We need a complete rear end for our belt-driven power cruisers: a single-sided swingarm with its wheel, brake and belt pulley. Customers want a 300/35-18 tyre (667 mm across) hung from the left, with the wheel's right face open to view. It's a show piece, but it gets ridden in rain and road salt. We'll build about 60 a year.

It has to suit our frame. The pivot boss is 200 mm wide, centred on the tyre, and clamps a 35 mm tube. The shock's eye is 56 mm wide and 40 mm across, with a 22 mm bore, and sits 237 mm behind the pivot and 83 mm below it with the bike standing. The shock's slope varies by frame; size for a level one, pulling forward. It has its own end stops. The belt is 28 mm wide with 14 mm pitch, runs 213 mm left of the tyre's centre and needs 72 teeth at the back. The brake hose ends in an M10 x 1 banjo. The rim should be a tubeless 18 x 11.5 to ETRTO.

Keep the axle 570 to 690 mm behind the pivot, with at least 15 mm of belt adjustment, and the tyre 5 mm clear of everything at every setting. The wheel carries 3,000 N, and a pothole at three times that mustn't bend anything for good. The engine puts 1,000 N m into the wheel. I want at least 800 N m of braking at 70 bar. A workshop should get the wheel off without touching belt or brake. Keep it under 65 kg without tyre and shock.

---

**What the open side does to the left side**

With the right face open, the arm, the brake and the belt must all share the left. The belt line is fixed at 213 mm from the tyre's centre, so the pulley goes outermost. The question is where the disc goes.

It could sit between the wheel and the arm. A caliper that spans the disc is about 78 mm thick, though, and it would push the hub bearings that much further from the tyre. With the near bearing 35 mm from the tyre's centre and the second 73.5 mm beyond it, a 9,000 N pothole puts 9,000 x 108.5 / 73.5 = 13.3 kN on the near one. At 113 mm it would be 22.8 kN, about the whole static rating of a 6210, before any belt pull. So the disc goes outside the arm, next to the pulley. Going left from the tyre's centre, the order is wheel flange, arm head (60 to 110 mm), disc (149) and pulley (198 to 231).

The arm's head then sits inside the rim, and the arm has to crank outward around the rim's edge. The rim reaches 159 mm out and the arm's inner face lies at 168, which leaves 9 mm.

**Tensioning the belt without moving the brake**

Single-sided arms often use an eccentric hub. For 15 mm of travel its axle would also rise and fall by up to 7.5 mm, and the caliper would have to turn with it to stay on the disc. I split the arm instead. The rear arm laps onto the left side of the front arm and slides on two 18 mm keys, carrying wheel and caliper together. Its slots allow 10 mm each way about a pivot-to-axle length of 634 mm. An M10 bolt in the front arm pushes its head against a ridge on the rear arm, against the belt's pull.

Four M12 bolts clamp the joint through an 8 mm C45 plate that bridges the slots. At 50 kN each and 0.2 friction, on a mean radius of 61.5 mm, they hold 2,460 N m. The standing load at the rearmost setting gives 3,000 x 0.454 = 1,360 N m. The pothole gives 4,090, so friction alone won't do and the keys are needed. If they took everything, the rear one would bear about 47 kN on a flank of 5.5 x 52 mm, or 164 MPa, which 6061-T6 stands. The pothole also tips the joint sideways with 9,000 x 0.168 = 1,510 N m. The bolts' 200 kN on a face about 70 mm high keeps it closed up to 200 x 70 / 6 = 2,300.

**The arms**

Both arms are 6061-T6, milled from billet, polished and clear anodised. Forging dies make no sense for 60 sets. Milling asks for faces that can be seen from a few directions, and inside corners rounder than the cutter. The rear arm's joint face, key slots and hub bore are cut in one set-up, because belt tracking has no adjustment.

The load acts about 190 mm behind the rear arm's crank, so the pothole twists the crank with 1,710 N m. Its web is about 30 mm thick and 130 deep, which gives roughly 50 MPa of shear, against about 160 at yield.

The front arm is a fork, 208 mm wide inside for the 200 mm boss, with a 95 mm long cross member behind it that ties the legs together. The right leg ends flush with the cross member's back, 360 mm from the axle, or 350 with the adjuster fully forward. The tyre reaches 333.5. A nose running on to 311 mm would draw a longer line, but a tread with a 400 mm crown radius would foul it by about 5 mm, and the wheel couldn't be pulled straight off.

**A level shock**

A level shock has only 83 mm of lever. At the rearmost setting the pothole pulls it with 9,000 x 644 / 83 = 70 kN. Each pivot bearing sees about 35 kN, so I use sealed double-row roller bearings, NNF 5005, rated at about 60 kN static. The pivot axle is 25 mm quenched and tempered 42CrMo4. I estimate 520 MPa of bending in it, plus 60 from the nuts' preload, against about 750.

The shock lug is a separate piece of quenched and tempered 42CrMo4, let into the underside of the cross member. The pocket's end takes the pull, and four M10 screws hold the lug up. An M16 bolt passes through two 14 mm eyes and a 22 mm sleeve. Shear is 35,000 / 201 = 174 MPa, with bending on top. In a 6061 lug I estimate 350 MPa of edge pressure in the eyes, and 350 x 76 / 70 = 380 once the raised arm makes the shock pull with 76 kN, against 386 at yield. The steel yields at 650 or more, and costs 0.7 kg.

**Hub and drive**

A turned holder in the arm's head carries a 6210 next to the wheel and a double-row 3010 at the far end. The 6210 is trapped between a shoulder and a circlip and takes side thrust both ways. The 50 mm wheel axle has a flange for the wheel at one end and splines for a steel carrier at the other. Disc and pulley bolt to the carrier.

Wheel and pulley each have five M10 bolts on an 82.55 mm circle. At 40 kN each they hold 5 x 40,000 x 0.2 x 0.0413 = 1,650 N m by friction. Five 12 mm pins between them back this up. The pins are too thick to enter a bolt hole, so the wheel can't go on wrongly turned.

**Wheel**

A rim turned from solid would start as a billet of about 160 kg. I spin two halves from 4 mm 6061 instead and screw them from behind, with 36 M5 screws, to a milled three-spoke centre. Spinning wants one wall thickness and generous radii. Three dowels in radial slots centre each half, so scatter in the dowel pitch cannot jam them. Silicone seals the seam.

**Brake**

The disc is 286 x 5.5 mm in hardened 420 stainless. Two 30 mm pistons press each pad with 9.9 kN at 70 bar. With friction of 0.4 on both faces at 123 mm radius, that makes 974 N m. The milled caliper bolts to the back of the arm with fitted bolts. The bleeder is on the outer half, above its upper bore, and is reached aslant through a pulley window.

Bearings, keys, seals, pads, circlips, valve and fasteners are bought.

**Order of assembly**

Pivot bearings, sleeve and axle go into the front arm first, then the shock lug, keys and tension bolt, then the rear arm. The filled bearing holder and the wheel axle follow. The carrier goes on with its disc already screwed to it, and the axle nut clamps the stack. The caliper slips over the disc and is bolted through the disc's windows, then pads and pulley go on. The wheel is built up separately and bolted on, and the hub caps come last.

**Check against the brief**

- Open right face: met. The right leg stays at least 350 mm from the axle, and the rim reaches 245 mm.
- Axle position: met, 624 to 644 mm.
- Belt adjustment: met, 20 mm.
- Belt, pivot and hose interfaces: met as drawn. The pulley has 72 teeth of 14 mm pitch and 30 mm of room for the belt, centred at 213 mm. The pivot's 35 mm sleeve is 204 mm long, and the caliper's port is M10 x 1.
- Shock's eye: fit to be tested. It sits 237 mm behind the pivot and 83 mm below, as asked, and has 1 mm of room above it. Fork and sleeve are both 56.5 mm wide, because at the eye's own 56 mm it would have no side play.
- Rim: met as drawn, with a 459.2 mm bead seat and 292 mm between flanges. Roundness after spinning and the seam's hold on air are to be tested.
- Tyre clearance: met only up to a crown radius of 420 mm. The front arm clears any tread by 16 mm with the adjuster fully forward. Beside the tyre, 168 - 150 = 18 mm is left to the rear arm. The rear arm's ridge starts 316 mm from the axle and clears a 400 mm crown by 6 mm; 4 mm further back and 2 mm taller, it would clear it by only 2 mm. A crown flatter than 420 mm still misses the target. The flattest tread sold in this size has to be measured, and if it is flatter than that, ridge and tension bolt need a new layout, which the model doesn't have.
- Wheel load: missed so far. By these sums the rear arm's crank, the joint, the bearings, the pivot axle and the shock lug's eyes hold 9,000 N at standing height, but with the arm raised the shock pulls harder. The front arm, the wheel, the shock's bolt and the lug's screws aren't shown to hold yet. The bolt's bending, the pull on the screws as the shock tips the lug, and the stresses in the front arm and the wheel have to be worked out, with the arm raised too. Whatever metal they turn out to need isn't in the model.
- Drive torque: met, 1,650 N m by friction at the bolts.
- Braking: met by the sum, 974 N m at a friction of 0.4. The 800 needs 0.33, and whether the pads keep that when wet and hot has to be tested.
- Wheel removal: met. Belt and brake stay put, and the wheel comes straight off to the right at every setting, with any tread, because the tyre passes the right leg with at least 16 mm to spare.
- Rain and salt: to be tested. The steel pieces we make are zinc plated or stainless. Bare polished aluminium would dull unless it was cleaned often, so all of it, the caliper's too, is clear anodised, and so are the pulley and its flange. Fits and clamped faces are masked. It costs some shine.
- Mass: met by estimate, 56 kg, to be weighed. That leaves 9 kg for any metal the open load sums call for.

Weak spots, all but one accepted:

- The arm has no stop of its own and relies on the shock.
- Not accepted but open, until you tell me each frame's shock length and slope: as the arm rises, the shock's lever shrinks. With a shock 300 mm long that stands level at first, it is about 76 mm after 8 degrees of swing, and the pothole pulls with 9,000 x 641 / 76 = 76 kN. The pivot axle then sees about 520 x 76 / 70 = 565 MPa of bending, or 625 with the nuts' preload. A longer shock, or one that rises toward the front, pulls harder, so each frame needs checking, and none that leaves less than 76 mm gets this arm until its front arm, pivot axle and bearings, shock lug and bolt are recalculated for the harder pull.
- The rim halves may move in heat treatment and are sized before ageing.
- The carrier's spline has only hundredths of play after plating, and some may need fitting to their axle.
- One 3 mm caliper duct is 42 mm deep, which is awkward to drill.

I won't release the design before the shock bolt's bending and the pull on the lug's screws are worked out, the front arm and the wheel are shown to hold the pothole, with the arm raised too, and the flattest tread sold in this size is measured and has its 5 mm.

design.py (build123d, millimetres) builds the pieces and their assembly, and ends with product, the parts list, where each made piece names the folder of its shop programs. Part 1 of 2:

FILE: design.py
"""Single-sided swingarm with an 18 x 11.5 in three-spoke wheel and a drive-side brake.

Arms, hub and wheel are drawn with X forward, Y up and Z toward the machine's right, from the wheel's centre;
caps, bushes and the caliper's pieces about an origin of their own.
"""
from math import acos, atan2, cos, degrees, radians, sin, tan

from build123d import *


# Metric screws: pitch, clearance hole, socket head's diameter, key
PITCH = {4: 0.7, 5: 0.8, 6: 1, 8: 1.25, 10: 1.5, 12: 1.75}
CLEAR = {4: 4.5, 5: 5.5, 6: 6.6, 8: 9, 10: 10.5, 12: 13}
HEAD = {5: 8.5, 8: 13, 10: 16, 12: 18, 16: 24}
SOCKET = {5: 4, 8: 6, 10: 8, 12: 10, 16: 14}
WASHER, SHOCK_WASHER = (20, 10.5, 2), (30, 17, 3)  # ISO 7089 M10 and M16
FINE, SLIP, PRESS = 1.5, 0.05, 0.03  # pitch on both axles, play of spigots, grip of N7 seats (half: K7)
TAPPED = {"rim": 14, "cap": 15, "disc": 17, "pulley": 23, "flange": 10, "holder": 20, "caliper": 33, "pin": 16, "joint": 29, "lug": 25, "clip": 10}  # thread depths

# Rim: ETRTO contour 18 M/C x MT 11.5, seat 459.2 at 5 degrees, hump 458.5; each half is spun
RIM_R, RIM_BORE_R, WELL_R, SEAT_R = 244.5, 199, 212.5, 229.6  # the well, 13 deep to let the tyre's bead over the flange
RIM_T, RIM_BEND, RIM_HALF, WELL_Z, RAMP_Z, LIP = 4, 4, 146, 76, 96, 13
SEAT_W, SEAT_ANGLE, HEEL_R, LIP_R, HUMP, HUMP_W = 16, 5, 2.5, 12, 1.3, 11  # on the tyre's side
RIM_SCREWS, RIM_SCREW_R = 36, 204.1
RIM_PIN_D, RIM_PIN_L, RIM_PIN_SEAT, RIM_PIN_SLOT = 5, 20, 4.98, (6, 5.05)  # three dowels centre both halves by the flanks of radial slots (width H9), whose length takes up the error in their pitch
VALVE_D, VALVE_Z, VALVE_ANGLE = 8.3, 58, 30  # standard 8.3 valve hole

# Wheel centre and hub caps
WHEEL_FACE, WHEEL_R, BEVEL, CORNER = 40, WELL_R - 0.5, 2, 5
WHEEL_WINDOW = (74, RIM_BORE_R, 270, 20)  # inner radius, outer radius, sweep of the spoke's flank, corner
RIB, SLIT_FROM, SLIT_TO = 20, 68, 154
TIP_WINDOW = [(168, -6.5), (197, -15), (197, 15), (168, 6.5)]
CAP_D, CAP_EDGE, CAP_H, CAP_SINK_D, RECESS_D, RECESS, RECESS_BEVEL = 106, 7, 13, 14, 107, 5, 4
BOLTS, BOLT_R, BOLT_SINK_D, BOLT_SINK = 5, 82.55 / 2, 20.5, 13  # 5 x 3.25 in bolt circle
DOWEL_D, DOWEL_L, DOWEL_SEAT, DOWEL_HOLE, DOWEL_DEPTH = 12, 24, 11.98, 12.2, 13  # drive pins between the bolts, too thick to enter their holes

# Hub
AXLE_D, SEAT_D, FLANGE_D, FLANGE_T, SHOULDER_D, CAP_GAP = 50, 50.01, 108, 18, 58, 5  # the bearings' seat is ground to k5
SPIGOT_L, NOSE_D, PILOT_BORE, PILOT_END = 12, 20, SEAT_D + 0.02, -140  # the wheel's spigot, the cap screw's boss; the carrier is centred on the ground seat
BIG, SMALL, BIG_Z, SMALL_Z = (AXLE_D, 90, 20, 62.5), (AXLE_D, 80, 23, 59), -45, -120  # bearings 6210 and 3010: bore, outside, width, inner ring
HOLDER_D, HOLDER_NOSE_D, HOLDER_FLANGE_D, HOLDER_FLANGE_T, HOLDER_END = 100, 110, 150, 12, -16
HOLDER_SCREWS, HOLDER_SCREW_R = 6, 65
HUB_CLIP = (93.5, 3.15)  # DIN 472 groove in a 90 bore
MODULE, SPLINES, SPLINE_FROM, SPLINE_TO, SPLINE_PLAY = 1.5, 30, -205, -160, 0.04
NUT_THREAD, RELIEF_D, RELIEF_L, RUN_OUT_D, RUN_OUT_R, CARRIER_NOSE_D, CARRIER_END = 40, 37.5, 4, 40.5, 4, 60, -208  # M40 x 1.5 for a KMK 8 nut

# Disc and pulley
DISC_R, DISC_T, DISC_Z = 143, 5.5, -149  # thickness and offset
DISC_WINDOW, DISC_HOLES, DISC_HOLE_D = (56, 104, 170, 8), (76, 96), 10
SLOTS, SLOT_R, SLOT_L, SLOT_W, SLOT_SKEW = 18, 123, 28, 6, 36
TEETH, BELT_PITCH, PITCH_LINE, GAP_R, GAP_DEPTH, TOOTH_ROUND = 72, 14, 1.4, 4.6, 6.3, 1.5  # HTD 14M
PULLEY_Z, BELT_W, PULLEY_R, LIP_T, GUIDE_T, GUIDE_BORE_R = -198, 30, 163, 3, 2, 138
PULLEY_WINDOW, GUIDE_SCREWS, GUIDE_SCREW_R, GUIDE_TURN = (64, 128, 190, 12), 5, 148, 40

# Rear arm
HEAD_R, HEAD_FACE, HEAD_BACK, SIDE, OUTSIDE, EDGE = 80, -60, -110, 168, -215, 5
REAR_OUTLINE = [(0, HEAD_R), (130, HEAD_R), (340, 60), (538, 34), (538, -34), (310, -63), (0, -50)]
REAR_CORNERS = [300, 300, 20, 20, 300]
CRANK = [(0, HEAD_FACE), (192, HEAD_FACE), (214, -SIDE), (600, -SIDE), (600, OUTSIDE), (180, OUTSIDE), (172, HEAD_BACK), (0, HEAD_BACK)]
CRANK_CORNERS = [55, 15, 5, 5, 25, 15]
POCKET, POCKET_DEPTH = [(273, 3), (273, -35), (299, -45), (299, 13)], 12
RIDGE_FROM, RIDGE_TO, RIDGE_TOP, RIDGE_CORNERS = 316, 336, -129, [7, 9, 9, 7]  # clears a tread of 400 crown radius by 6
CLIP_HOLES = [(302, -53), (347, -50)]  # M5, for the brake hose's clips

# Belt adjuster
ADJUST, JOINT_BOLTS, PLATE_T, PLATE_EDGE = 10, [(388, 27), (388, -27), (500, -24), (500, 24)], 8, 13
KEYS, KEY_L, KEY_W, KEY_H, KEY_SLOT = [(402, 0), (500, 0)], 70, 18, 11, 6  # DIN 6885 A
TENSION_Z, TENSION_L, TENSION_DEPTH = -145, 50, 46

# Front arm and pivot
PIVOT, RAKE, EYE_R, NOSE_X, NOSE_R, FRONT_TAPER, NOSE_TAPER, BELLY_R = 634, 2.5, 29, 344, 33, 7, 18, 150
LEG_ROUND, INNER, FORK_ROUND, CROSS_BACK, CROSS_FRONT, CROTCH_R = 20, 104, 8, 360, 455, 30  # the fork
FLUTE_X, FLUTE_DEPTH, FLUTE_R = (372, 430, 590), 11, 45
LIGHTEN_X, LIGHTEN_Z, LIGHTEN_SIZE, LIGHTEN_TOP = 408, 88, (56, 60), 15
SPOT_X, SPOT_D, SPOT_Z, PIVOT_D, BEARING_Z, LEAD_IN = PIVOT + 15, 90, 147, 25, 125, 1
ROLLER, ROLLER_INNER_W, PIVOT_CLIP = (PIVOT_D, 47, 29, 34), 30, (49.5, 1.85)  # NNF 5005, 60 kN static, and its DIN 472 grooves
SLEEVE_D, COLLAR_D, COLLAR_BORE, COLLAR_L = 35, 32, 25.1, 8
PIVOT_THREAD, SHANK_END, THREAD_END, PIVOT_END, PIVOT_TIP_D, PIVOT_SOCKET = 24, 144, 180, 196, 20, 10
END_CAP_D, END_CAP_L, END_CAP_DOME, END_CAP_SEAM, END_CAP_BORE, END_CAP_ROOM, END_CAP_SCREW_Z = 56, 54, 5, 34, 44, 33, 42
END_CAP_GROOVE = (53, 2)

# Shock lug: takes a bushed eye 56 wide and up to 40 across
LUG_EYE, LUG_EYE_R, LUG_FROM, LUG_TO, LUG_TIP, LUG_GAP, LUG_CHEEK = (394, -73), 16, 383, 444, -44, 56.5, 14
LUG_TOP, LUG_BASE, LUG_SINK, LUG_SCREWS = -28, 24, 12.5, [(x, z) for x in (396, 429) for z in (-16.5, 16.5)]
SHOCK_SLEEVE_D, SHOCK_HOLE, LUG_BEVEL = 22, 16.2, 1
SHOCK_BOLT = (16, 130)  # its plain shank runs through the sleeve into the far eye

# Caliper: X points out from the axle, Z from the disc's middle; +Y is the inner half's upper end and the outer half's lower one
CALIPER_ANGLE, CALIPER_IN, CALIPER_R, CALIPER_SPAN, CALIPER_T, SCALLOP_Z, CALIPER_BEVEL = -43.5, 102, 163, (24, 32), 39, 32, 1.5
SCALLOPS, BRIDGE_R, BRIDGE_ANGLE, BRIDGE_DEPTH = [(159, 9, 15), (162, 29, 24)], 154, 27, 21
THROAT_R, THROAT, PAD_FLOOR, PAD_ANGLE, PAD_PLAY, PAD_T, PAD_GAP, PAD_WINDOW = DISC_R + 2, 4.5, 12.5, 19, 0.3, 8, 0.2, 98
PIN_R, PIN_ANGLE, PIN_D, PIN_L, PIN_HOLE, PIN_SINK, EAR_L, EAR_W = 151.5, 16.5, 4.8, 55, 5, (9, 5), 12, 11
SPRING_T, SPRING_W, SPRING_SPAN, WING_W, WING_SPAN = 0.8, 7, 18.8, 2 * PAD_FLOOR - 0.2, 2.5  # the wings fit between the window's walls
PISTONS, PISTON_D, PISTON_L, PISTON_WALL, BORE_FLOOR = [(123, -20), (123, 20)], 30, 15, 4, 28.5
SEAL_GROOVE, SEAL_Z, ROLL_BACK, WIPER_GROOVE, WIPER_Z = (35, 3.5), 17.5, 0.5, (33, 1.6), 14  # the seal flexes into the roll-back chamfer and draws the piston back
LINK_D, LINK_Y, DUCT_D, TRANSFER_ANGLE, ORING_SEAT, PLUG = 25, 10, 3, 22, (7.4, 1.15), (4, 5.2)
PLUG_SEAT, PLUG_SINK, PLUG_DUCT = 3.5, 9, (35, 42)  # from the transfer hole to the plug's seat, from there out to the caliper's rim, and in to the outer and the inner bore
BLEED_Y, BLEED_BOSS, BLEED_DEPTH = 70, (101, 125), 8.5
PORT_X, PORT_W, PORT_DEPTH = 176, 16, 10  # M10 x 1 banjo port
BRACKET, BRACKET_T = [(104, 10), (76, 30), (78, 88), (106, 89), (120, 62), (129, 30)], 20  # radius and angle of its corners
BRACKET_R, BRACKET_ANGLES, FITTED_HOLE, FITTED_DEPTH = 92, (37, 80), 11, 14  # reamed for DIN 609 fitted bolts, which are reached through the disc's windows
FITTED_PLAY = 0.1  # in the bracket: the bolts slide through it by hand, and it takes up the error in the holes' pitch

TIP_R = TEETH * BELT_PITCH / radians(360) - PITCH_LINE
PULLEY_FACE = PULLEY_Z - BELT_W - LIP_T
AXLE_NOSE, AXLE_END = WHEEL_FACE - RECESS - CAP_GAP, PULLEY_FACE + RECESS + CAP_GAP
CARRIER_BORE, DISC_BACK = MODULE * (SPLINES - 2) + 1, DISC_Z - DISC_T / 2
SLEEVE_END, PIVOT_BORE = BEARING_Z - ROLLER_INNER_W / 2 - COLLAR_L, ROLLER[1] - PRESS / 2
CLIP_GROOVES = [BEARING_Z - ROLLER[2] / 2 - PIVOT_CLIP[1], BEARING_Z + ROLLER[2] / 2]
DUCT_Z = BORE_FLOOR - 2
UP, DOWN = [(Align.CENTER, Align.CENTER, end) for end in (Align.MIN, Align.MAX)]
FLIP = Rot(180, 0, 0)


def polar(r, angle):
    return r * cos(radians(angle)), r * sin(radians(angle))


def circle_of(r, count, start=0):
    return [polar(r, start + 360 * k / count) for k in range(count)]


def level(z):
    return Plane.XY.offset(z)


def under(z):
    """A plane that looks toward -Z; X stays, Y is mirrored."""
    return Plane((0, 0, z), (1, 0, 0), (0, 0, -1))


def rims(part, z, d=None):
    """The edges at height z, or only the circle of diameter d."""
    edges = part.edges().filter_by_position(Axis.Z, z - 0.01, z + 0.01).filter_by(Plane.XY)
    return edges.filter_by(GeomType.CIRCLE).filter_by(lambda e: abs(2 * e.radius - d) < 0.01) if d else edges


def rod(d, z0, z1):
    return Solid.make_cylinder(d / 2, z1 - z0, level(z0))


def drilled(d, depth):
    """The room of a blind hole under z = 0, with the drill's point."""
    return rod(d, -depth, 0) + Solid.make_cone(d / 2, 0, d / 2 / tan(radians(70)), under(-depth))


def tapped(m, depth, pitch=None):
    """The room of a blind thread, drilled three pitches deeper."""
    pitch = pitch or PITCH[m]
    return rod(m, -depth, 0) + drilled(round(m - pitch, 1), depth + 3 * pitch)


def cut(room, places):
    return [place * room for place in places]


def spots(points, z, turn=Rot()):
    return [Pos(x, y, z) * turn for x, y in points]


def windows(r_in, r_out, sweep, corner):
    """Three openings that leave three waisted spokes, one of them upright."""
    with BuildSketch() as one:
        with Locations((r_in + sweep, 0)):
            Circle(sweep)
        Circle(r_out, mode=Mode.INTERSECT)
        fillet(one.vertices().filter_by(lambda v: abs(v.Y) > 1), corner)
    return [Rot(0, 0, angle) * one.sketch for angle in (30, 150, 270)]


def slits(window, rib, r_from, r_to):
    """The long opening in each spoke, a rib's width from the windows."""
    r_in, _, sweep, _ = window
    with BuildSketch() as one:
        Polygon((0, 0), (r_to, -r_to), (r_to, r_to), align=None)
        Circle(r_from, mode=Mode.SUBTRACT)
        with Locations(polar(r_in + sweep, 60), polar(r_in + sweep, -60)):
            Circle(sweep + rib, mode=Mode.SUBTRACT)
        fillet(one.vertices().filter_by(lambda v: abs(v.Y) > 1), CORNER)
    return [Rot(0, 0, angle) * one.sketch for angle in (90, 210, 330)]


def cap_seat():
    """The room for a hub cap and five sunk bolts, under z = 0."""
    with BuildPart() as room:
        Cylinder(RECESS_D / 2, RECESS, align=DOWN)
        Cone(RECESS_D / 2, RECESS_D / 2 + RECESS_BEVEL, RECESS_BEVEL, align=DOWN)
        with PolarLocations(BOLT_R, BOLTS):
            Cylinder(BOLT_SINK_D / 2, RECESS + BOLT_SINK, align=DOWN)
            Cylinder(CLEAR[10] / 2, WHEEL_FACE, align=DOWN)
    return room.part


DOWELS = circle_of(BOLT_R, BOLTS, 180 / BOLTS)
RIM_HOLES, RIM_PINS = circle_of(RIM_SCREW_R, RIM_SCREWS, 180 / RIM_SCREWS), circle_of(RIM_SCREW_R, 3)


def rim_line():
    """The inside of a rim half, as it lies on the mandrel: (radius, z)."""
    foot, lip, slope = RIM_HALF - SEAT_W, RIM_HALF + RIM_T, tan(radians(SEAT_ANGLE))
    low, high = [SEAT_R - RIM_T + (z - RIM_HALF) * slope for z in (foot, lip)]
    with BuildLine() as line:
        FilletPolyline((RIM_BORE_R, RIM_T), (WELL_R, RIM_T), (WELL_R, WELL_Z), (low, RAMP_Z), (low, foot - HUMP_W), (low + HUMP, foot - HUMP_W / 2),
                       (low, foot), (high, lip), (RIM_R - RIM_T, lip), (RIM_R - RIM_T, RIM_HALF + LIP),
                       radius=[RIM_BEND, 15, 15, 8, 8, 8, HEEL_R + RIM_T, LIP_R - RIM_T])
    return line.wire()


def make_inner_rim():
    with BuildPart() as rim:
        with BuildSketch(Plane.XZ):
            make_face(rim_line().offset_2d(RIM_T, side=Side.RIGHT).edges())
        revolve(axis=Axis.Z)
        with Locations(*RIM_HOLES):
            Cylinder(CLEAR[5] / 2, RIM_T, align=UP, mode=Mode.SUBTRACT)
        with BuildSketch(), PolarLocations(RIM_SCREW_R, len(RIM_PINS)):
            SlotOverall(*RIM_PIN_SLOT)
        extrude(amount=RIM_T, mode=Mode.SUBTRACT)
    return rim.part


VALVE_AT = Rot(0, 0, VALVE_ANGLE) * Pos(WELL_R, 0, VALVE_Z) * Rot(0, -90, 0)


def make_outer_rim():
    with BuildPart() as rim:
        add(make_inner_rim())
        with Locations(VALVE_AT):
            Cylinder(VALVE_D / 2, 4 * RIM_T, mode=Mode.SUBTRACT)
    return rim.part


def make_wheel_centre():
    with BuildPart() as wheel:
        add(rod(2 * WHEEL_R, RIM_T, WHEEL_FACE))
        chamfer(rims(wheel, RIM_T), RIM_BEND - 1)  # clears the rim's bend
        with BuildSketch() as tip:
            Polygon(*TIP_WINDOW, align=None)
            fillet(tip.vertices(), CORNER)
        with BuildSketch():
            add(windows(*WHEEL_WINDOW) + slits(WHEEL_WINDOW, RIB, SLIT_FROM, SLIT_TO))
            with PolarLocations(0, 3, 90):
                add(tip.sketch)
        extrude(amount=WHEEL_FACE, mode=Mode.SUBTRACT)
        chamfer(rims(wheel, WHEEL_FACE), BEVEL)
        add([Pos(Z=WHEEL_FACE) * cap_seat(), rod(AXLE_D, 0, WHEEL_FACE)], mode=Mode.SUBTRACT)
        add(cut(tapped(5, TAPPED["rim"]), spots(RIM_HOLES, RIM_T, FLIP)), mode=Mode.SUBTRACT)
        add(cut(drilled(RIM_PIN_SEAT, RIM_PIN_L - RIM_T), spots(RIM_PINS, RIM_T, FLIP)), mode=Mode.SUBTRACT)
        add(cut(drilled(DOWEL_HOLE, DOWEL_DEPTH), spots(DOWELS, RIM_T, FLIP)), mode=Mode.SUBTRACT)
    return wheel.part


def domed(d, edge, height, corner):
    """A round cap, edge high at its rim and height in the middle."""
    with BuildPart() as cap:
        with BuildSketch(Plane.XZ) as half:
            with BuildLine():
                Polyline((0, height), (0, 0), (d / 2, 0), (d / 2, edge))
                TangentArc((0, height), (d / 2, edge), tangent=(1, 0))
            make_face()
            fillet(half.vertices().group_by(Axis.X)[-1].sort_by(Axis.Y)[-1], corner)
        revolve(axis=Axis.Z)
    return cap.part


def make_hub_cap():
    with BuildPart() as cap:
        add(domed(CAP_D, CAP_EDGE, CAP_H, 3))
        with Locations((0, 0, CAP_H)):
            CounterSinkHole(CLEAR[6] / 2, CAP_SINK_D / 2, counter_sink_angle=90)
    return cap.part


def spline(play):
    """The involute spline's outline, 20 degrees; play moves it outward."""
    pitch, base = MODULE * SPLINES / 2, MODULE * SPLINES / 2 * cos(radians(20))
    root, tip = pitch - 1.25 * MODULE + play, pitch + MODULE + play
    roll = lambda r: tan(acos(min(base / r, 1))) - acos(min(base / r, 1))
    half = lambda r: 90 / SPLINES + (roll(pitch) - roll(r) + play / pitch) / radians(1)
    flank = [(r, half(r)) for r in (root, pitch - MODULE / 2, pitch + MODULE / 4, tip)]
    tooth = [(r, -a) for r, a in flank] + flank[::-1]
    return [polar(r, a + 360 * k / SPLINES) for k in range(SPLINES) for r, a in tooth]


def axle_blank(seat=SEAT_D):
    back, spigot = RIM_T - FLANGE_T, RIM_T + SPIGOT_L
    with BuildPart() as axle:
        add([rod(NOSE_D, spigot, AXLE_NOSE), rod(AXLE_D - SLIP, RIM_T, spigot), rod(FLANGE_D, back, RIM_T), rod(SHOULDER_D, BIG_Z + BIG[2], back),
             rod(seat, PILOT_END, BIG_Z + BIG[2]), rod(MODULE * (SPLINES + 2), SPLINE_FROM, PILOT_END),
             rod(RELIEF_D, SPLINE_FROM - RELIEF_L, SPLINE_FROM), rod(NUT_THREAD, AXLE_END, SPLINE_FROM - RELIEF_L)])
        chamfer(rims(axle, AXLE_NOSE) + rims(axle, spigot, AXLE_D - SLIP) + rims(axle, AXLE_END) + rims(axle, RIM_T, FLANGE_D) + rims(axle, back, FLANGE_D), 1.2)
        chamfer(rims(axle, PILOT_END, seat), 0.4)
        fillet(rims(axle, back, SHOULDER_D), 4)
        with BuildSketch(Plane.XZ), Locations((RUN_OUT_D / 2, SPLINE_TO)):  # the hob's run-out
            RectangleRounded(AXLE_D, PILOT_END - SPLINE_TO, RUN_OUT_R, align=Align.MIN)
        revolve(axis=Axis.Z, mode=Mode.SUBTRACT)
    return axle.part


def make_wheel_axle():
    with BuildPart() as axle:
        add(axle_blank())
        with BuildSketch(level(SPLINE_FROM)):
            Circle(AXLE_D / 2)
            Polygon(*spline(0), align=None, mode=Mode.SUBTRACT)
        extrude(amount=SPLINE_TO + RUN_OUT_R - SPLINE_FROM, mode=Mode.SUBTRACT)
        add(cut(rod(10, -FLANGE_T, 0), spots(circle_of(BOLT_R, BOLTS), RIM_T)), mode=Mode.SUBTRACT)
        add(cut(drilled(DOWEL_SEAT, DOWEL_DEPTH), spots(DOWELS, RIM_T)), mode=Mode.SUBTRACT)
        add(cut(tapped(6, TAPPED["cap"]), [Pos(Z=AXLE_NOSE), Pos(Z=AXLE_END) * FLIP]), mode=Mode.SUBTRACT)
    return axle.part


def make_bearing_holder():
    flange, seat = HEAD_FACE + HOLDER_FLANGE_T, BIG_Z + BIG[2]
    with BuildPart() as holder:
        add([rod(HOLDER_D - 0.07, SMALL_Z, HEAD_FACE), rod(HOLDER_FLANGE_D, HEAD_FACE, flange), rod(HOLDER_NOSE_D, flange, HOLDER_END)])
        add([rod(SMALL[1] - PRESS, SMALL_Z, BIG_Z), rod(BIG[1] - PRESS, BIG_Z, HOLDER_END), rod(HUB_CLIP[0], seat, seat + HUB_CLIP[1])], mode=Mode.SUBTRACT)
        chamfer(rims(holder, SMALL_Z) + rims(holder, HOLDER_END) + rims(holder, flange, HOLDER_FLANGE_D), 1)
        with Locations((0, 0, flange)), PolarLocations(HOLDER_SCREW_R, HOLDER_SCREWS):
            Hole(CLEAR[8] / 2)
    return holder.part

def carrier_blank():
    with BuildPart() as carrier:
        add([rod(CARRIER_NOSE_D - SLIP, CARRIER_END, SMALL_Z), rod(FLANGE_D, PULLEY_Z, DISC_BACK)])
        chamfer(rims(carrier, SMALL_Z) + rims(carrier, CARRIER_END) + rims(carrier, PULLEY_Z, FLANGE_D) + rims(carrier, DISC_BACK, FLANGE_D), 1.2)
        add([rod(CARRIER_BORE, CARRIER_END, SMALL_Z), rod(PILOT_BORE, SPLINE_TO + RUN_OUT_R, SMALL_Z)], mode=Mode.SUBTRACT)
        chamfer(rims(carrier, SMALL_Z, PILOT_BORE), 0.5)
    return carrier.part

def make_drive_carrier():
    with BuildPart() as carrier:
        add(carrier_blank())
        with BuildSketch(level(CARRIER_END)):
            Polygon(*spline(SPLINE_PLAY), align=None)
        extrude(amount=SMALL_Z - CARRIER_END, mode=Mode.SUBTRACT)
        add(cut(tapped(10, TAPPED["disc"]), spots(circle_of(BOLT_R, BOLTS, 180), DISC_BACK)), mode=Mode.SUBTRACT)
        add(cut(tapped(10, TAPPED["pulley"]), spots(circle_of(BOLT_R, BOLTS), PULLEY_Z, FLIP)), mode=Mode.SUBTRACT)
        add(cut(drilled(DOWEL_SEAT, DOWEL_DEPTH), spots(DOWELS, PULLEY_Z, FLIP)), mode=Mode.SUBTRACT)
    return carrier.part


def make_brake_disc():
    with BuildPart() as disc:
        with BuildSketch():
            Circle(DISC_R)
            Circle(CARRIER_NOSE_D / 2 + 0.2, mode=Mode.SUBTRACT)
            add(windows(*DISC_WINDOW), mode=Mode.SUBTRACT)
            for start, skew in ((0, -SLOT_SKEW), (360 / SLOTS, SLOT_SKEW)):
                with PolarLocations(SLOT_R, SLOTS // 2, start + 2):
                    SlotOverall(SLOT_L, SLOT_W, rotation=skew, mode=Mode.SUBTRACT)
            with Locations(*[p for r in DISC_HOLES for p in circle_of(r, 3, 90)]):
                Circle(DISC_HOLE_D / 2, mode=Mode.SUBTRACT)
            with PolarLocations(BOLT_R, BOLTS, 180):
                Circle(CLEAR[10] / 2, mode=Mode.SUBTRACT)
        extrude(amount=DISC_T / 2, both=True)
    return disc.part


def tooth_gap():
    """One gap of the pulley, rounded into the tips on both sides."""
    with BuildSketch() as notched:
        Circle(TIP_R)
        with Locations((TIP_R, 0)):
            SlotOverall(2 * GAP_DEPTH, 2 * GAP_R, mode=Mode.SUBTRACT)
        fillet(notched.vertices().group_by(Axis.X)[-1], TOOTH_ROUND)
    return Pos(TIP_R, 0) * Rectangle(3 * GAP_DEPTH, BELT_PITCH - 1) - notched.sketch


def make_pulley():
    gap = tooth_gap()
    with BuildPart() as pulley:
        with BuildSketch(level(PULLEY_Z)):
            Circle(TIP_R)
            with PolarLocations(0, TEETH):
                add(gap, mode=Mode.SUBTRACT)
        extrude(amount=-BELT_W)
        add(rod(2 * PULLEY_R, PULLEY_FACE, PULLEY_Z - BELT_W))
        with BuildSketch():
            add(windows(*PULLEY_WINDOW) + slits(PULLEY_WINDOW, 12, SLIT_FROM, PULLEY_WINDOW[1] - 6))
        extrude(amount=PULLEY_FACE, mode=Mode.SUBTRACT)
        chamfer(rims(pulley, PULLEY_FACE), BEVEL)
        add([Pos(Z=PULLEY_FACE) * FLIP * cap_seat(), rod(CARRIER_NOSE_D, PULLEY_FACE, 0)], mode=Mode.SUBTRACT)
        add(cut(tapped(4, TAPPED["flange"]), spots(circle_of(GUIDE_SCREW_R, GUIDE_SCREWS, GUIDE_TURN), PULLEY_Z)), mode=Mode.SUBTRACT)
        add(cut(drilled(DOWEL_HOLE, DOWEL_DEPTH), spots(DOWELS, PULLEY_Z)), mode=Mode.SUBTRACT)
    return pulley.part


def make_pulley_flange():
    with BuildPart() as flange:
        with BuildSketch():
            Circle(PULLEY_R)
            Circle(GUIDE_BORE_R, mode=Mode.SUBTRACT)
            with PolarLocations(GUIDE_SCREW_R, GUIDE_SCREWS, GUIDE_TURN):
                Circle(CLEAR[4] / 2, mode=Mode.SUBTRACT)
        extrude(amount=GUIDE_T)
    return flange.part


BRACKET_SCREWS, BRACKET_HOLES = [[polar(BRACKET_R, angle + turn) for angle in BRACKET_ANGLES] for turn in (0, CALIPER_ANGLE)]


def rear_arm_body():
    with BuildPart() as arm:
        with BuildSketch(Plane.XZ):  # the crank clears the rim on one side, brake and pulley on the other
            with BuildLine():
                FilletPolyline(*CRANK, radius=CRANK_CORNERS)
                Line(CRANK[-1], CRANK[0])
            make_face()
        revolve(axis=Axis.Z)
        with BuildSketch(Plane.XZ):  # the tension bolt pushes on this ridge
            with BuildLine():
                ridge = FilletPolyline((RIDGE_FROM - 10, -SIDE), (RIDGE_FROM, -SIDE), (RIDGE_FROM, RIDGE_TOP), (RIDGE_TO, RIDGE_TOP),
                                       (RIDGE_TO, -SIDE), (RIDGE_TO + 10, -SIDE), radius=RIDGE_CORNERS)
                Polyline(ridge @ 0, (RIDGE_FROM, -SIDE - 5), (RIDGE_TO, -SIDE - 5), ridge @ 1)
            make_face()
        extrude(amount=HEAD_R, both=True)
        with BuildSketch() as side:
            with BuildLine():
                FilletPolyline(*REAR_OUTLINE, radius=REAR_CORNERS)
                Line(REAR_OUTLINE[-1], REAR_OUTLINE[0])
            make_face()
            Circle(HEAD_R)
            fillet(side.vertices().sort_by_distance(polar(HEAD_R, -40))[0], 15)
        extrude(amount=OUTSIDE - 10, mode=Mode.INTERSECT)
        fillet(arm.edges(), EDGE)
    return arm.part


def side_pocket():
    with BuildSketch() as pocket:
        Polygon(*POCKET, align=None)
        fillet(pocket.vertices(), CORNER + 1)
    return pocket.sketch


def adjusting(places, length, width):
    """Slots in which something of that length has the adjuster's travel."""
    with BuildSketch() as slots, Locations(*places):
        SlotOverall(length + 2 * ADJUST, width)
    return slots.sketch


def key_slots():
    return adjusting(KEYS, KEY_L, KEY_W + 0.04)


def bolt_slots():
    return adjusting(JOINT_BOLTS, 12, CLEAR[12])


def make_clamp_plate():
    with BuildPart() as plate:
        with BuildSketch():
            Polygon(*JOINT_BOLTS, align=None)
            offset(amount=PLATE_EDGE)
            with Locations(*JOINT_BOLTS):
                Circle(CLEAR[12] / 2, mode=Mode.SUBTRACT)
        extrude(amount=PLATE_T)
    return plate.part


def make_rear_arm():
    with BuildPart() as arm:
        add(rear_arm_body())
        for opening, z, depth in ((side_pocket(), -SIDE, -POCKET_DEPTH), (key_slots(), -SIDE, -KEY_SLOT), (bolt_slots(), -SIDE, OUTSIDE)):
            with BuildSketch(level(z)):
                add(opening)
            extrude(amount=depth, mode=Mode.SUBTRACT)
        add(rod(HOLDER_D, HEAD_BACK, HEAD_FACE), mode=Mode.SUBTRACT)
        add(cut(rod(8, -TAPPED["holder"], 0) + rod(6.8, HEAD_BACK - HEAD_FACE, 0), spots(circle_of(HOLDER_SCREW_R, HOLDER_SCREWS), HEAD_FACE)), mode=Mode.SUBTRACT)
        add(cut(tapped(5, TAPPED["clip"]), spots(CLIP_HOLES, -SIDE)), mode=Mode.SUBTRACT)
        add(cut(drilled(FITTED_HOLE, FITTED_DEPTH) + tapped(10, TAPPED["caliper"]), spots(BRACKET_HOLES, HEAD_BACK, FLIP)), mode=Mode.SUBTRACT)
    return arm.part


def leg_outline():
    """A teardrop that ends in the pivot eye; its tail is cut off behind the cross member."""
    rise, fall = tan(radians(NOSE_TAPER)), tan(radians(FRONT_TAPER))
    back, front = NOSE_X - NOSE_R / sin(radians(NOSE_TAPER)), PIVOT + EYE_R / sin(radians(FRONT_TAPER))
    x = (back * rise + front * fall) / (rise + fall)
    with BuildSketch() as side:
        with BuildLine():
            FilletPolyline((back, 0), (x, (back - x) * rise), (front, 0), (x, (x - back) * rise), radius=[NOSE_R, BELLY_R, EYE_R, BELLY_R], close=True)
        make_face()
    return side.sketch


TENSION_AT = Pos(CROSS_BACK, 0, TENSION_Z) * Rot(0, -90, 0)
BELOW = Rot(90, 0, 0)


def front_arm_body():
    with BuildPart() as arm:
        extrude(leg_outline(), amount=SIDE, both=True)
        fillet(rims(arm, SIDE), LEG_ROUND)
        with BuildSketch(Plane.XZ), Locations((CROSS_FRONT, 0)):  # the fork
            RectangleRounded(PIVOT, 2 * INNER, CROTCH_R, align=(Align.MIN, Align.CENTER))
        extrude(amount=HEAD_R, both=True, mode=Mode.SUBTRACT)
        fillet(arm.edges(Select.NEW), FORK_ROUND)
        with BuildSketch(Plane.XZ), Locations((CROSS_BACK, 0)):  # room for the tyre and the adjuster
            Rectangle(PIVOT, PIVOT, align=(Align.MAX, Align.CENTER))
        extrude(amount=HEAD_R, both=True, mode=Mode.SUBTRACT)
        fillet(rims(arm, -SIDE).sort_by(Axis.X)[0], EDGE + 1)
        fillet(arm.edges(), EDGE)
        (back, deep, front), axis = FLUTE_X, SIDE - FLUTE_DEPTH + FLUTE_R
        with BuildSketch(Plane.XZ):  # the flute in the right leg
            with BuildLine():
                flute = FilletPolyline((2 * back - deep, SIDE + FLUTE_DEPTH), (deep, SIDE - FLUTE_DEPTH), (2 * front - deep, SIDE + FLUTE_DEPTH), radius=400)
                Polyline(flute @ 0, ((flute @ 0).X, axis), ((flute @ 1).X, axis), flute @ 1)
            make_face()
        revolve(axis=Axis((0, 0, axis), (1, 0, 0)), mode=Mode.SUBTRACT)
    return arm.part


def key_pockets():
    with BuildSketch() as pockets, Locations(*KEYS):
        SlotOverall(KEY_L, KEY_W)
    return pockets.sketch


def lug_seat():
    with BuildSketch() as seat, Locations(((LUG_FROM + LUG_TO) / 2, 0)):
        RectangleRounded(LUG_TO - LUG_FROM + 0.1, LUG_GAP + 2 * LUG_CHEEK + 22, 11)
    return seat.sketch


def lightening():
    with BuildSketch() as pockets, Locations((LIGHTEN_X, -LIGHTEN_Z), (LIGHTEN_X, LIGHTEN_Z)):
        RectangleRounded(*LIGHTEN_SIZE, 14)
    return pockets.sketch


def make_front_arm():
    with BuildPart() as arm:
        add(front_arm_body())
        for y, opening in ((LUG_TOP, lug_seat()), (LIGHTEN_TOP, lightening())):
            with BuildSketch(Plane.XZ.offset(-y)):
                add(opening)
            extrude(amount=HEAD_R, mode=Mode.SUBTRACT)
        with BuildSketch(level(-SIDE)):
            add(key_pockets())
        extrude(amount=KEY_H / 2, mode=Mode.SUBTRACT)
        with Locations((SPOT_X, 0)):  # the caps' seats
            add([rod(SPOT_D, SPOT_Z, SIDE), rod(SPOT_D, -SIDE, -SPOT_Z)], mode=Mode.SUBTRACT)
        with Locations((PIVOT, 0)):
            add([rod(PIVOT_BORE, -SIDE, SIDE), *[rod(PIVOT_CLIP[0], z, z + PIVOT_CLIP[1]) for z in CLIP_GROOVES]], mode=Mode.SUBTRACT)
        chamfer(rims(arm, SPOT_Z, PIVOT_BORE) + rims(arm, -SPOT_Z, PIVOT_BORE), LEAD_IN)
        add(cut(tapped(12, TAPPED["joint"]), spots(JOINT_BOLTS, -SIDE, FLIP)), mode=Mode.SUBTRACT)
        add(cut(tapped(10, TAPPED["lug"]), [Pos(x, LUG_TOP, z) * BELOW for x, z in LUG_SCREWS]), mode=Mode.SUBTRACT)
        add(TENSION_AT * tapped(10, TENSION_DEPTH), mode=Mode.SUBTRACT)
    return arm.part


def make_shock_lug():
    x, y = LUG_EYE
    with BuildPart() as lug:
        with BuildSketch() as side:
            with BuildLine():
                Polyline((x, y), (LUG_FROM, y), (LUG_FROM, LUG_TOP), (LUG_TO, LUG_TOP), (LUG_TO, LUG_TIP))
                start = Vector(x, y) + Vector(polar(LUG_EYE_R, -70))
                TangentArc(start, (LUG_TO, LUG_TIP), tangent=polar(1, 20))
                Line(start, (x, y))
            make_face()
            with Locations(LUG_EYE):
                Circle(LUG_EYE_R)
            fillet(side.vertices().filter_by(lambda v: abs(v.X - LUG_FROM) < 0.01).sort_by(Axis.Y)[0], 12)
        extrude(amount=LUG_GAP / 2 + LUG_CHEEK, both=True)
        chamfer(lug.edges().filter_by(Plane.XY), LUG_BEVEL)
        with Locations((x, LUG_TOP - LUG_BASE)):
            Box(PIVOT, HEAD_R, LUG_GAP, align=(Align.CENTER, Align.MAX, Align.CENTER), mode=Mode.SUBTRACT)
        with Locations(LUG_EYE):
            Hole(SHOCK_HOLE / 2)
        with Locations(*[Pos(x, LUG_TOP - LUG_BASE, z) * BELOW for x, z in LUG_SCREWS]):
            CounterBoreHole(CLEAR[10] / 2, BOLT_SINK_D / 2, LUG_SINK)
    return lug.part


def bush(d, bore, length, edge=0.4):
    with BuildPart() as part:
        Cylinder(d / 2, length, align=UP)
        Hole(bore / 2)
        if edge:
            chamfer(part.edges().filter_by(GeomType.CIRCLE), edge)
    return part.part


def make_shock_sleeve():
    return bush(SHOCK_SLEEVE_D, SHOCK_HOLE, LUG_GAP)


def make_hub_spacer():
    return bush(SHOULDER_D, AXLE_D + 0.1, BIG_Z - SMALL_Z - SMALL[2])


def make_pivot_sleeve():
    return bush(SLEEVE_D, PIVOT_D, 2 * SLEEVE_END)


def make_pivot_collar():
    return bush(COLLAR_D, COLLAR_BORE, COLLAR_L)


def pivot_axle_blank():
    with BuildPart() as axle:
        shank, thread, tip = (PIVOT_D - 0.02) / 2, PIVOT_THREAD / 2, (PIVOT_TIP_D - 0.1) / 2
        end = [(shank, SHANK_END - 2), (thread, SHANK_END), (thread, THREAD_END), (tip, THREAD_END), (tip, PIVOT_END), (0, PIVOT_END)]
        with BuildSketch(Plane.XZ):
            Polygon(*[(r, -z) for r, z in end[::-1]], *end, align=None)
        revolve(axis=Axis.Z)
        chamfer([edge for side in (-1, 1) for edge in rims(axle, side * THREAD_END, 2 * thread) + rims(axle, side * PIVOT_END)], 1.2)
        add(Pos(Z=PIVOT_END) * drilled(PIVOT_SOCKET + 0.2, PIVOT_SOCKET + 4), mode=Mode.SUBTRACT)
    return axle.part


def make_pivot_axle():
    """A key in the socket holds it while the nuts are turned."""
    with BuildPart() as axle:
        add(pivot_axle_blank())
        add(hexagon(PIVOT_SOCKET, PIVOT_END - PIVOT_SOCKET, PIVOT_END), mode=Mode.SUBTRACT)
    return axle.part


END_CAP_Z, END_CAP_SCREW = SPOT_Z + 1, Pos(0, -END_CAP_D / 2, END_CAP_SCREW_Z) * BELOW


def pivot_cap_blank():
    with BuildPart() as cap:
        add(domed(END_CAP_D, END_CAP_L, END_CAP_L + END_CAP_DOME, 2))
        with Locations((0, 0, END_CAP_SEAM)):
            add(bush(END_CAP_D + 1, *END_CAP_GROOVE, 0), mode=Mode.SUBTRACT)
        add([rod(END_CAP_BORE, 0, END_CAP_ROOM), rod(PIVOT_TIP_D, 0, PIVOT_END - END_CAP_Z)], mode=Mode.SUBTRACT)
    return cap.part


def make_pivot_cap():
    """It covers the nut; a set screw from below holds it on the axle's tip."""
    with BuildPart() as cap:
        add(pivot_cap_blank())
        add(END_CAP_SCREW * rod(6, -END_CAP_D / 2, 0), mode=Mode.SUBTRACT)
    return cap.part


def sector(r_in, r_out, angle_in, angle_out):
    with BuildSketch() as face:
        with BuildLine():
            for r, angle in ((r_in, angle_in), (r_out, angle_out)):
                ThreePointArc(polar(r, -angle), (r, 0), polar(r, angle))
            for side in (-1, 1):
                Line(polar(r_in, side * angle_in), polar(r_out, side * angle_out))
        make_face()
    return face.sketch


PINS = [polar(PIN_R, side * PIN_ANGLE) for side in (-1, 1)]
BRIDGE = [polar(BRIDGE_R, side * BRIDGE_ANGLE) for side in (-1, 1)]
PORT = Pos(PORT_X, 0, DUCT_Z) * Rot(0, 90, 0)
CROWN_X = PISTONS[0][0] + PISTON_D / 2 * sin(radians(CALIPER_ANGLE + RAKE))  # the bores' highest points on the motorcycle
CROWN_Y = PISTONS[1][1] + PISTON_D / 2 * cos(radians(CALIPER_ANGLE + RAKE))
BLEED_L = BLEED_Y - PISTONS[1][1] - PISTON_D / 4
BLEEDER = Pos(CROWN_X, -BLEED_Y, DUCT_Z) * Rot(90, 0, 0)  # over the outer half's upper bore, where a spanner has room; it bleeds both halves


def pad_pocket():
    """Its ends take the pad's drag; it runs on through the bridge, so that the pad is drawn outward."""
    slope, play = tan(radians(PAD_ANGLE)), PAD_PLAY / cos(radians(PAD_ANGLE))
    x, y = CALIPER_IN - 20, PAD_WINDOW / 2
    side = [(x, x * slope + play), ((y - play) / slope, y), (PORT_X + 10, y)]
    with BuildSketch() as pocket:
        Polygon(*[(u, -v) for u, v in side], *side[::-1], align=None)
        fillet(pocket.vertices(), 9)
    return pocket.sketch


def fluid_ways(inner):
    """The transfer hole at the upper end, and the plug in the duct to it: this rises from the inner half's crown, with its air, and enters the outer half's upper bore from the side."""
    up = 1 if inner else -1
    (x, y), (u, v) = (CROWN_X, CROWN_Y - DUCT_D / 2) if inner else PISTONS[0], polar(BRIDGE_R, up * TRANSFER_ANGLE)
    transfer = Pos(u, v) * FLIP
    plug = Pos(u, v, DUCT_Z) * Rot(0, 0, degrees(atan2(v - y, u - x))) * Rot(0, 90, 0) * Pos(Z=PLUG_SEAT)
    return transfer, plug

def caliper_half(inner):
    """Two pistons behind one pad; the inner half also has the bracket and the port, the outer one the bleeder."""
    body, up = sector(CALIPER_IN, CALIPER_R, *CALIPER_SPAN), 1 if inner else -1
    boss = [polar(CALIPER_IN, CALIPER_SPAN[0]), (BLEED_BOSS[1], PAD_WINDOW / 2), (BLEED_BOSS[1], BLEED_Y), (BLEED_BOSS[0], BLEED_Y)]
    transfer, plug = fluid_ways(inner)
    with BuildPart() as half:
        for z, bracket in ((0, False), (CALIPER_T - BRACKET_T, inner)):
            with BuildSketch(level(z)) as outline:
                add(body)
                Polygon(*[(x, up * y) for x, y in boss[::up]], align=None)
                if inner:
                    with Locations((PORT_X, 0)):
                        Rectangle(PORT_X - CALIPER_IN - 10, PORT_W, align=(Align.MAX, Align.CENTER))
                if bracket:
                    Polygon(*[polar(*corner) for corner in BRACKET[::-1]], align=None)
                fillet(outline.vertices().filter_by(lambda v: v.X < PORT_X - 1), CORNER)
            extrude(amount=CALIPER_T - z)
        with BuildSketch(level(SCALLOP_Z)):
            for r, angle, size in SCALLOPS:
                with Locations(polar(r, angle), polar(r, -angle)):
                    Circle(size)
        extrude(amount=CALIPER_T, mode=Mode.SUBTRACT)
        chamfer(rims(half, CALIPER_T), CALIPER_BEVEL)
        add(rod(2 * THROAT_R, 0, THROAT), mode=Mode.SUBTRACT)
        extrude(pad_pocket(), amount=PAD_FLOOR, mode=Mode.SUBTRACT)
        with Locations(*PISTONS):
            add([rod(PISTON_D, 0, BORE_FLOOR), *[rod(d, z, z + width) for (d, width), z in ((SEAL_GROOVE, SEAL_Z), (WIPER_GROOVE, WIPER_Z))]], mode=Mode.SUBTRACT)
        chamfer(rims(half, SEAL_Z, PISTON_D), ROLL_BACK)
        with Locations((PISTONS[0][0], -LINK_Y), (PISTONS[0][0], LINK_Y)):
            add(rod(LINK_D, BORE_FLOOR - SEAL_GROOVE[1], BORE_FLOOR), mode=Mode.SUBTRACT)
        add([transfer * drilled(DUCT_D, DUCT_Z + 1),
             plug * (Pos(Z=PLUG_SINK + 2) * drilled(PLUG[0], PLUG_SINK + 2) + drilled(DUCT_D, PLUG_DUCT[inner]))], mode=Mode.SUBTRACT)
        add(cut(rod(PIN_HOLE, 0, CALIPER_T), spots(PINS, 0)), mode=Mode.SUBTRACT)
        if inner:
            add([PORT * (tapped(10, PORT_DEPTH, 1) + drilled(DUCT_D, PORT_X - PISTONS[0][0])), transfer * rod(ORING_SEAT[0], -ORING_SEAT[1], 0)], mode=Mode.SUBTRACT)
            add(cut(rod(6, -TAPPED["pin"], 0) + rod(PIN_SINK[0], -PIN_SINK[1], 0), spots(PINS, CALIPER_T)), mode=Mode.SUBTRACT)
            add(cut(tapped(10, BRIDGE_DEPTH), spots(BRIDGE, 0, FLIP)) + cut(rod(FITTED_HOLE + FITTED_PLAY, 0, CALIPER_T), spots(BRACKET_SCREWS, 0)), mode=Mode.SUBTRACT)
        else:
            add(cut(rod(CLEAR[10], 0, CALIPER_T), spots(BRIDGE, 0)), mode=Mode.SUBTRACT)
            add(BLEEDER * (rod(6, 1.5 - BLEED_DEPTH, 0) + drilled(5, BLEED_DEPTH) + drilled(DUCT_D, BLEED_L)), mode=Mode.SUBTRACT)
    return half.part


def make_inner_caliper():
    return caliper_half(True)


def make_outer_caliper():
    return caliper_half(False)


def make_piston():
    with BuildPart() as piston:
        Cylinder(PISTON_D / 2 - 0.025, PISTON_L, align=UP)
        chamfer(piston.edges().filter_by(GeomType.CIRCLE), 0.6)
        Cylinder(PISTON_D / 2 - PISTON_WALL, PISTON_L - PISTON_WALL, align=UP, mode=Mode.SUBTRACT)
    return piston.part


# Bought parts, to their standards' sizes

def hexagon(flats, z0, z1):
    with BuildPart() as prism:
        with BuildSketch(level(z0)):
            RegularPolygon(flats / 2, 6, major_radius=False)
        extrude(amount=z1 - z0)
    return prism.part


def cap_screw(m, length):
    head = rod(HEAD[m], 0, m)
    return chamfer(rims(head, m), m / 12) + rod(m, -length, 0) - hexagon(SOCKET[m], m / 2, m)


def button_screw(m, length, d, height, key):
    return domed(d, height / 4, height, height / 8) + rod(m, -length, 0) - hexagon(key, height / 2, height)


def sunk_screw(m, length, d, key):
    return Solid.make_cone(d / 2, m / 2, (d - m) / 2, under(0)) + rod(m, -length, 0) - hexagon(key, -2.5, 0)


def nut(m, flats, height):
    corners = rod(flats * 1.16, 0, height)
    return (hexagon(flats, 0, height) & chamfer(corners.edges().filter_by(GeomType.CIRCLE), flats * 0.08)) - rod(m, 0, height)


def hex_bolt(length):
    return nut(10, 16, 6.4) + rod(10, -length, 6.4)


def dowel(d, length):
    pin = rod(d, 0, length)
    return chamfer(pin.edges().filter_by(GeomType.CIRCLE), d / 10)


def inner_ring(d, outside, width, race):
    return bush(race, d, width, 0)


def outer_ring(d, outside, width, race):
    """With the rolling elements and seals, which stand back from the faces."""
    return bush(outside, outside - 0.28 * (outside - d), width, 0) + Pos(Z=0.3) * bush(outside - 1, race + 0.1, width - 0.6, 0)


def circlip(groove, width, thickness):
    """As it lies in its groove: widest at the back, half as wide at the gap."""
    d = groove[0]
    return rod(d, 0, thickness) - Pos(width / 4, 0) * rod(d - 1.5 * width, 0, thickness) - Pos(d / 2, 0) * Box(d / 2, d / 5, 4 * thickness)


def ring_nut():
    return bush(58, NUT_THREAD, 11) - PolarLocations(29, 4) * Box(5, 6, 22)


def lock_nut(m, flats, body, collar, height):
    return nut(m, flats, body) + bush(collar, m, height)


SPRING_R = PIN_R - PIN_D / 2


def brake_pad():
    """Lining toward z = 0, backplate behind it, with two ears and a tab for the spring."""
    with BuildPart() as pad:
        with BuildSketch() as lining:
            add(sector(CALIPER_IN + 3, DISC_R, PAD_ANGLE, PAD_ANGLE))
            fillet(lining.vertices(), 6)
        extrude(amount=PAD_T)
        with BuildSketch(level(PAD_T / 2)):
            add(sector(DISC_R - 1, SPRING_R - SPRING_T + 0.3, WING_SPAN, WING_SPAN))
            with PolarLocations(PIN_R - EAR_L / 2, 2, -PIN_ANGLE, 4 * PIN_ANGLE):
                SlotCenterToCenter(EAR_L, EAR_W)
            with Locations(*PINS):
                Circle(PIN_D / 2 + 2 * PAD_PLAY, mode=Mode.SUBTRACT)
        extrude(amount=PAD_T / 2)
    return pad.part


def pad_spring():
    """A flat cross, sprung under both pins; its wings press on the pads' tabs."""
    spine, wings = [extrude(sector(SPRING_R - SPRING_T, SPRING_R, span, span), width / 2, both=True) for span, width in ((SPRING_SPAN, SPRING_W), (WING_SPAN, WING_W))]
    return spine + wings


def pad_pin():
    return rod(8.5, 0, 4.5) + rod(6, -8, 0) + rod(PIN_D, -PIN_L, 0) - hexagon(4, 1.5, 4.5)


def bleeder():
    tip = Solid.make_cone(2.2, 0.8, 1.4, under(-BLEED_DEPTH + 0.35)) + rod(4.4, -BLEED_DEPTH + 0.35, -6)
    return tip + rod(6, -6, 2) + hexagon(8, 2, 6) + rod(4.5, 6, 12) - rod(2, 0, 12)


def valve():
    return rod(8, -RIM_T, 10) + rod(14, -RIM_T - 5, -RIM_T) + rod(6, 10, 13) + rod(7.7, 13, 19) - rod(3, -RIM_T - 5, 19)


def sealant():
    """The bead in the vee between the rim halves."""
    r, x = RIM_BEND + RIM_T, WELL_R - RIM_BEND
    bead = Pos(x + 5.5, 0) * Rectangle(5, r) - [Pos(x, y) * Circle(r + 0.02) for y in (-r, r)]
    return revolve(Plane.XZ * bead, Axis.Z)


if __name__ == "__main__":
    WHEEL = Pos(Z=RIM_R) * Rot(90, 0, 0)
    ARM = WHEEL * Rot(0, 0, RAKE)
    EYE = ARM * Pos(PIVOT, 0)
    CALIPER = ARM * Rot(0, 0, CALIPER_ANGLE) * Pos(Z=DISC_Z)
    HALVES, EYES, PAD_Z = [CALIPER, CALIPER * FLIP], [EYE, EYE * Rot(0, 180, 0)], DISC_T / 2 + PAD_GAP
    TRANSFERS, PLUGS = zip(*[[half * at for at in fluid_ways(inner)] for half, inner in zip(HALVES, (True, False))])
    CAPS = [WHEEL * Pos(Z=WHEEL_FACE - RECESS), WHEEL * Pos(Z=PULLEY_FACE + RECESS) * FLIP]
    LUG_SIDE, BOLT_OUT = LUG_GAP / 2 + LUG_CHEEK, CROSS_BACK - RIDGE_TO - 6.4
    LUG_EYES = [ARM * Pos(*LUG_EYE, LUG_SIDE), ARM * Pos(*LUG_EYE, -LUG_SIDE) * FLIP]
    LUG_SEATS = [ARM * Pos(x, LUG_TOP - LUG_BASE + LUG_SINK, z) * BELOW for x, z in LUG_SCREWS]
    WHEEL_SEATS, PULLEY_SEATS = [[cap * at for at in spots(circle_of(BOLT_R, BOLTS), -BOLT_SINK)] for cap in CAPS]
    PISTONS_AT = [half * at for half in HALVES for at in spots(PISTONS, PAD_Z + PAD_T)]
    m10, m8, m5, washer = cap_screw(10, 35), cap_screw(8, 30), cap_screw(5, 20), bush(*WASHER, 0)
    assembly = Compound(children=[
        ARM * make_front_arm(),  # Front arm-1
        EYE * make_pivot_axle(),  # Pivot axle-1
        EYE * Pos(Z=-SLEEVE_END) * make_pivot_sleeve(),  # Pivot sleeve-1
        *[at * Pos(Z=z) * make_pivot_collar() for z in (BEARING_Z + ROLLER_INNER_W / 2, SLEEVE_END) for at in EYES],  # Pivot collar
        *[at * Pos(Z=BEARING_Z + ROLLER_INNER_W / 2 + COLLAR_L) * lock_nut(PIVOT_THREAD, 36, 21.5, 33.8, 28.7) for at in EYES],  # Pivot nut
        *[at * Pos(Z=END_CAP_Z) * make_pivot_cap() for at in EYES],  # Pivot cap
        *[at * Pos(0, 0.05 - PIVOT_TIP_D / 2, END_CAP_Z + END_CAP_SCREW_Z) * BELOW * Pos(Z=16) * (rod(6, -16, 0) - hexagon(3, -3, 0)) for at in EYES],  # Set screw
        *[at * Pos(Z=BEARING_Z - ROLLER_INNER_W / 2) * bush(ROLLER[3], PIVOT_D, ROLLER_INNER_W, 0) for at in EYES],  # Pivot bearing inner
        *[at * Pos(Z=BEARING_Z - ROLLER[2] / 2) * outer_ring(*ROLLER) for at in EYES],  # Pivot bearing outer
        *[EYE * Pos(Z=z + play) * circlip(PIVOT_CLIP, 4.4, 1.75) for z, play in zip(CLIP_GROOVES, (0.1, 0))],  # Pivot circlip
        ARM * make_shock_lug(),  # Shock lug-1
        *[at * washer for at in LUG_SEATS + WHEEL_SEATS + PULLEY_SEATS],  # Washer
        *[at * Pos(Z=WASHER[2]) * m10 for at in LUG_SEATS],  # Lug screw
        ARM * Pos(*LUG_EYE, -LUG_GAP / 2) * make_shock_sleeve(),  # Shock sleeve-1
        *[at * bush(*SHOCK_WASHER, 0) for at in LUG_EYES],  # Shock washer
        LUG_EYES[0] * Pos(Z=SHOCK_WASHER[2]) * cap_screw(*SHOCK_BOLT),  # Shock bolt-1
        LUG_EYES[1] * Pos(Z=SHOCK_WASHER[2]) * lock_nut(SHOCK_BOLT[0], 24, 14.8, 22.6, 19.6),  # Shock nut-1
        *[ARM * at * extrude(SlotOverall(KEY_L, KEY_W), KEY_H / 2, both=True) for at in spots(KEYS, -SIDE)],  # Key
        ARM * TENSION_AT * Pos(Z=BOLT_OUT) * hex_bolt(TENSION_L),  # Tension bolt-1
        ARM * TENSION_AT * nut(10, 16, 5),  # Lock nut-1
        ARM * Pos(Z=OUTSIDE - PLATE_T) * make_clamp_plate(),  # Clamp plate-1
        *[ARM * at * cap_screw(12, 80) for at in spots(JOINT_BOLTS, OUTSIDE - PLATE_T, FLIP)],  # Joint bolt
        ARM * make_bearing_holder(),  # Bearing holder-1
        *[ARM * at * m8 for at in spots(circle_of(HOLDER_SCREW_R, HOLDER_SCREWS), HEAD_FACE + HOLDER_FLANGE_T)],  # Holder screw
        WHEEL * Pos(Z=BIG_Z) * inner_ring(*BIG),  # Wheel bearing inner-1
        WHEEL * Pos(Z=BIG_Z) * outer_ring(*BIG),  # Wheel bearing outer-1
        WHEEL * Pos(Z=SMALL_Z) * inner_ring(*SMALL),  # Drive bearing inner-1
        WHEEL * Pos(Z=SMALL_Z) * outer_ring(*SMALL),  # Drive bearing outer-1
        WHEEL * Pos(Z=BIG_Z + BIG[2]) * circlip(HUB_CLIP, 7.6, 3),  # Hub circlip-1
        WHEEL * Pos(Z=SMALL_Z + SMALL[2]) * make_hub_spacer(),  # Hub spacer-1
        WHEEL * make_wheel_axle(),  # Wheel axle-1
        WHEEL * make_drive_carrier(),  # Drive carrier-1
        *[WHEEL * at * dowel(DOWEL_D, DOWEL_L) for z in (RIM_T, PULLEY_Z) for at in spots(DOWELS, z - DOWEL_L / 2)],  # Drive pin
        WHEEL * Pos(Z=CARRIER_END) * FLIP * ring_nut(),  # Axle nut-1
        WHEEL * Pos(Z=DISC_Z) * make_brake_disc(),  # Brake disc-1
        *[WHEEL * at * button_screw(10, 20, 17.5, 5.5, 6) for at in spots(circle_of(BOLT_R, BOLTS, 180), DISC_Z + DISC_T / 2)],  # Disc screw
        WHEEL * Pos(Z=PULLEY_Z) * make_pulley_flange(),  # Pulley flange-1
        *[WHEEL * at * button_screw(4, 10, 7.6, 2.2, 2.5) for at in spots(circle_of(GUIDE_SCREW_R, GUIDE_SCREWS, GUIDE_TURN), PULLEY_Z + GUIDE_T)],  # Flange screw
        *[at * Pos(Z=WASHER[2]) * m10 for at in PULLEY_SEATS],  # Pulley bolt
        CALIPER * make_inner_caliper(),  # Inner caliper-1
        CALIPER * FLIP * make_outer_caliper(),  # Outer caliper-1
        *[at * make_piston() for at in PISTONS_AT],  # Piston
        *[half * at * bush(SEAL_GROOVE[0], PISTON_D - 0.7, 3, 0) for half in HALVES for at in spots(PISTONS, SEAL_Z + 0.25)],  # Piston seal
        *[half * at * bush(WIPER_GROOVE[0], PISTON_D - 0.45, 1.3, 0) for half in HALVES for at in spots(PISTONS, WIPER_Z + 0.15)],  # Dust seal
        *[half * Pos(Z=PAD_Z) * brake_pad() for half in HALVES],  # Brake pad
        CALIPER * pad_spring(),  # Pad spring-1
        *[CALIPER * at * pad_pin() for at in spots(PINS, CALIPER_T - PIN_SINK[1])],  # Pad pin
        TRANSFERS[0] * Pos(Z=-ORING_SEAT[1] / 2) * Torus(2.75, 0.75),  # Transfer seal-1
        *[at * rod(PLUG[0] + 0.01, 0, PLUG[1]) for at in PLUGS],  # Duct plug
        HALVES[1] * BLEEDER * bleeder(),  # Bleeder-1
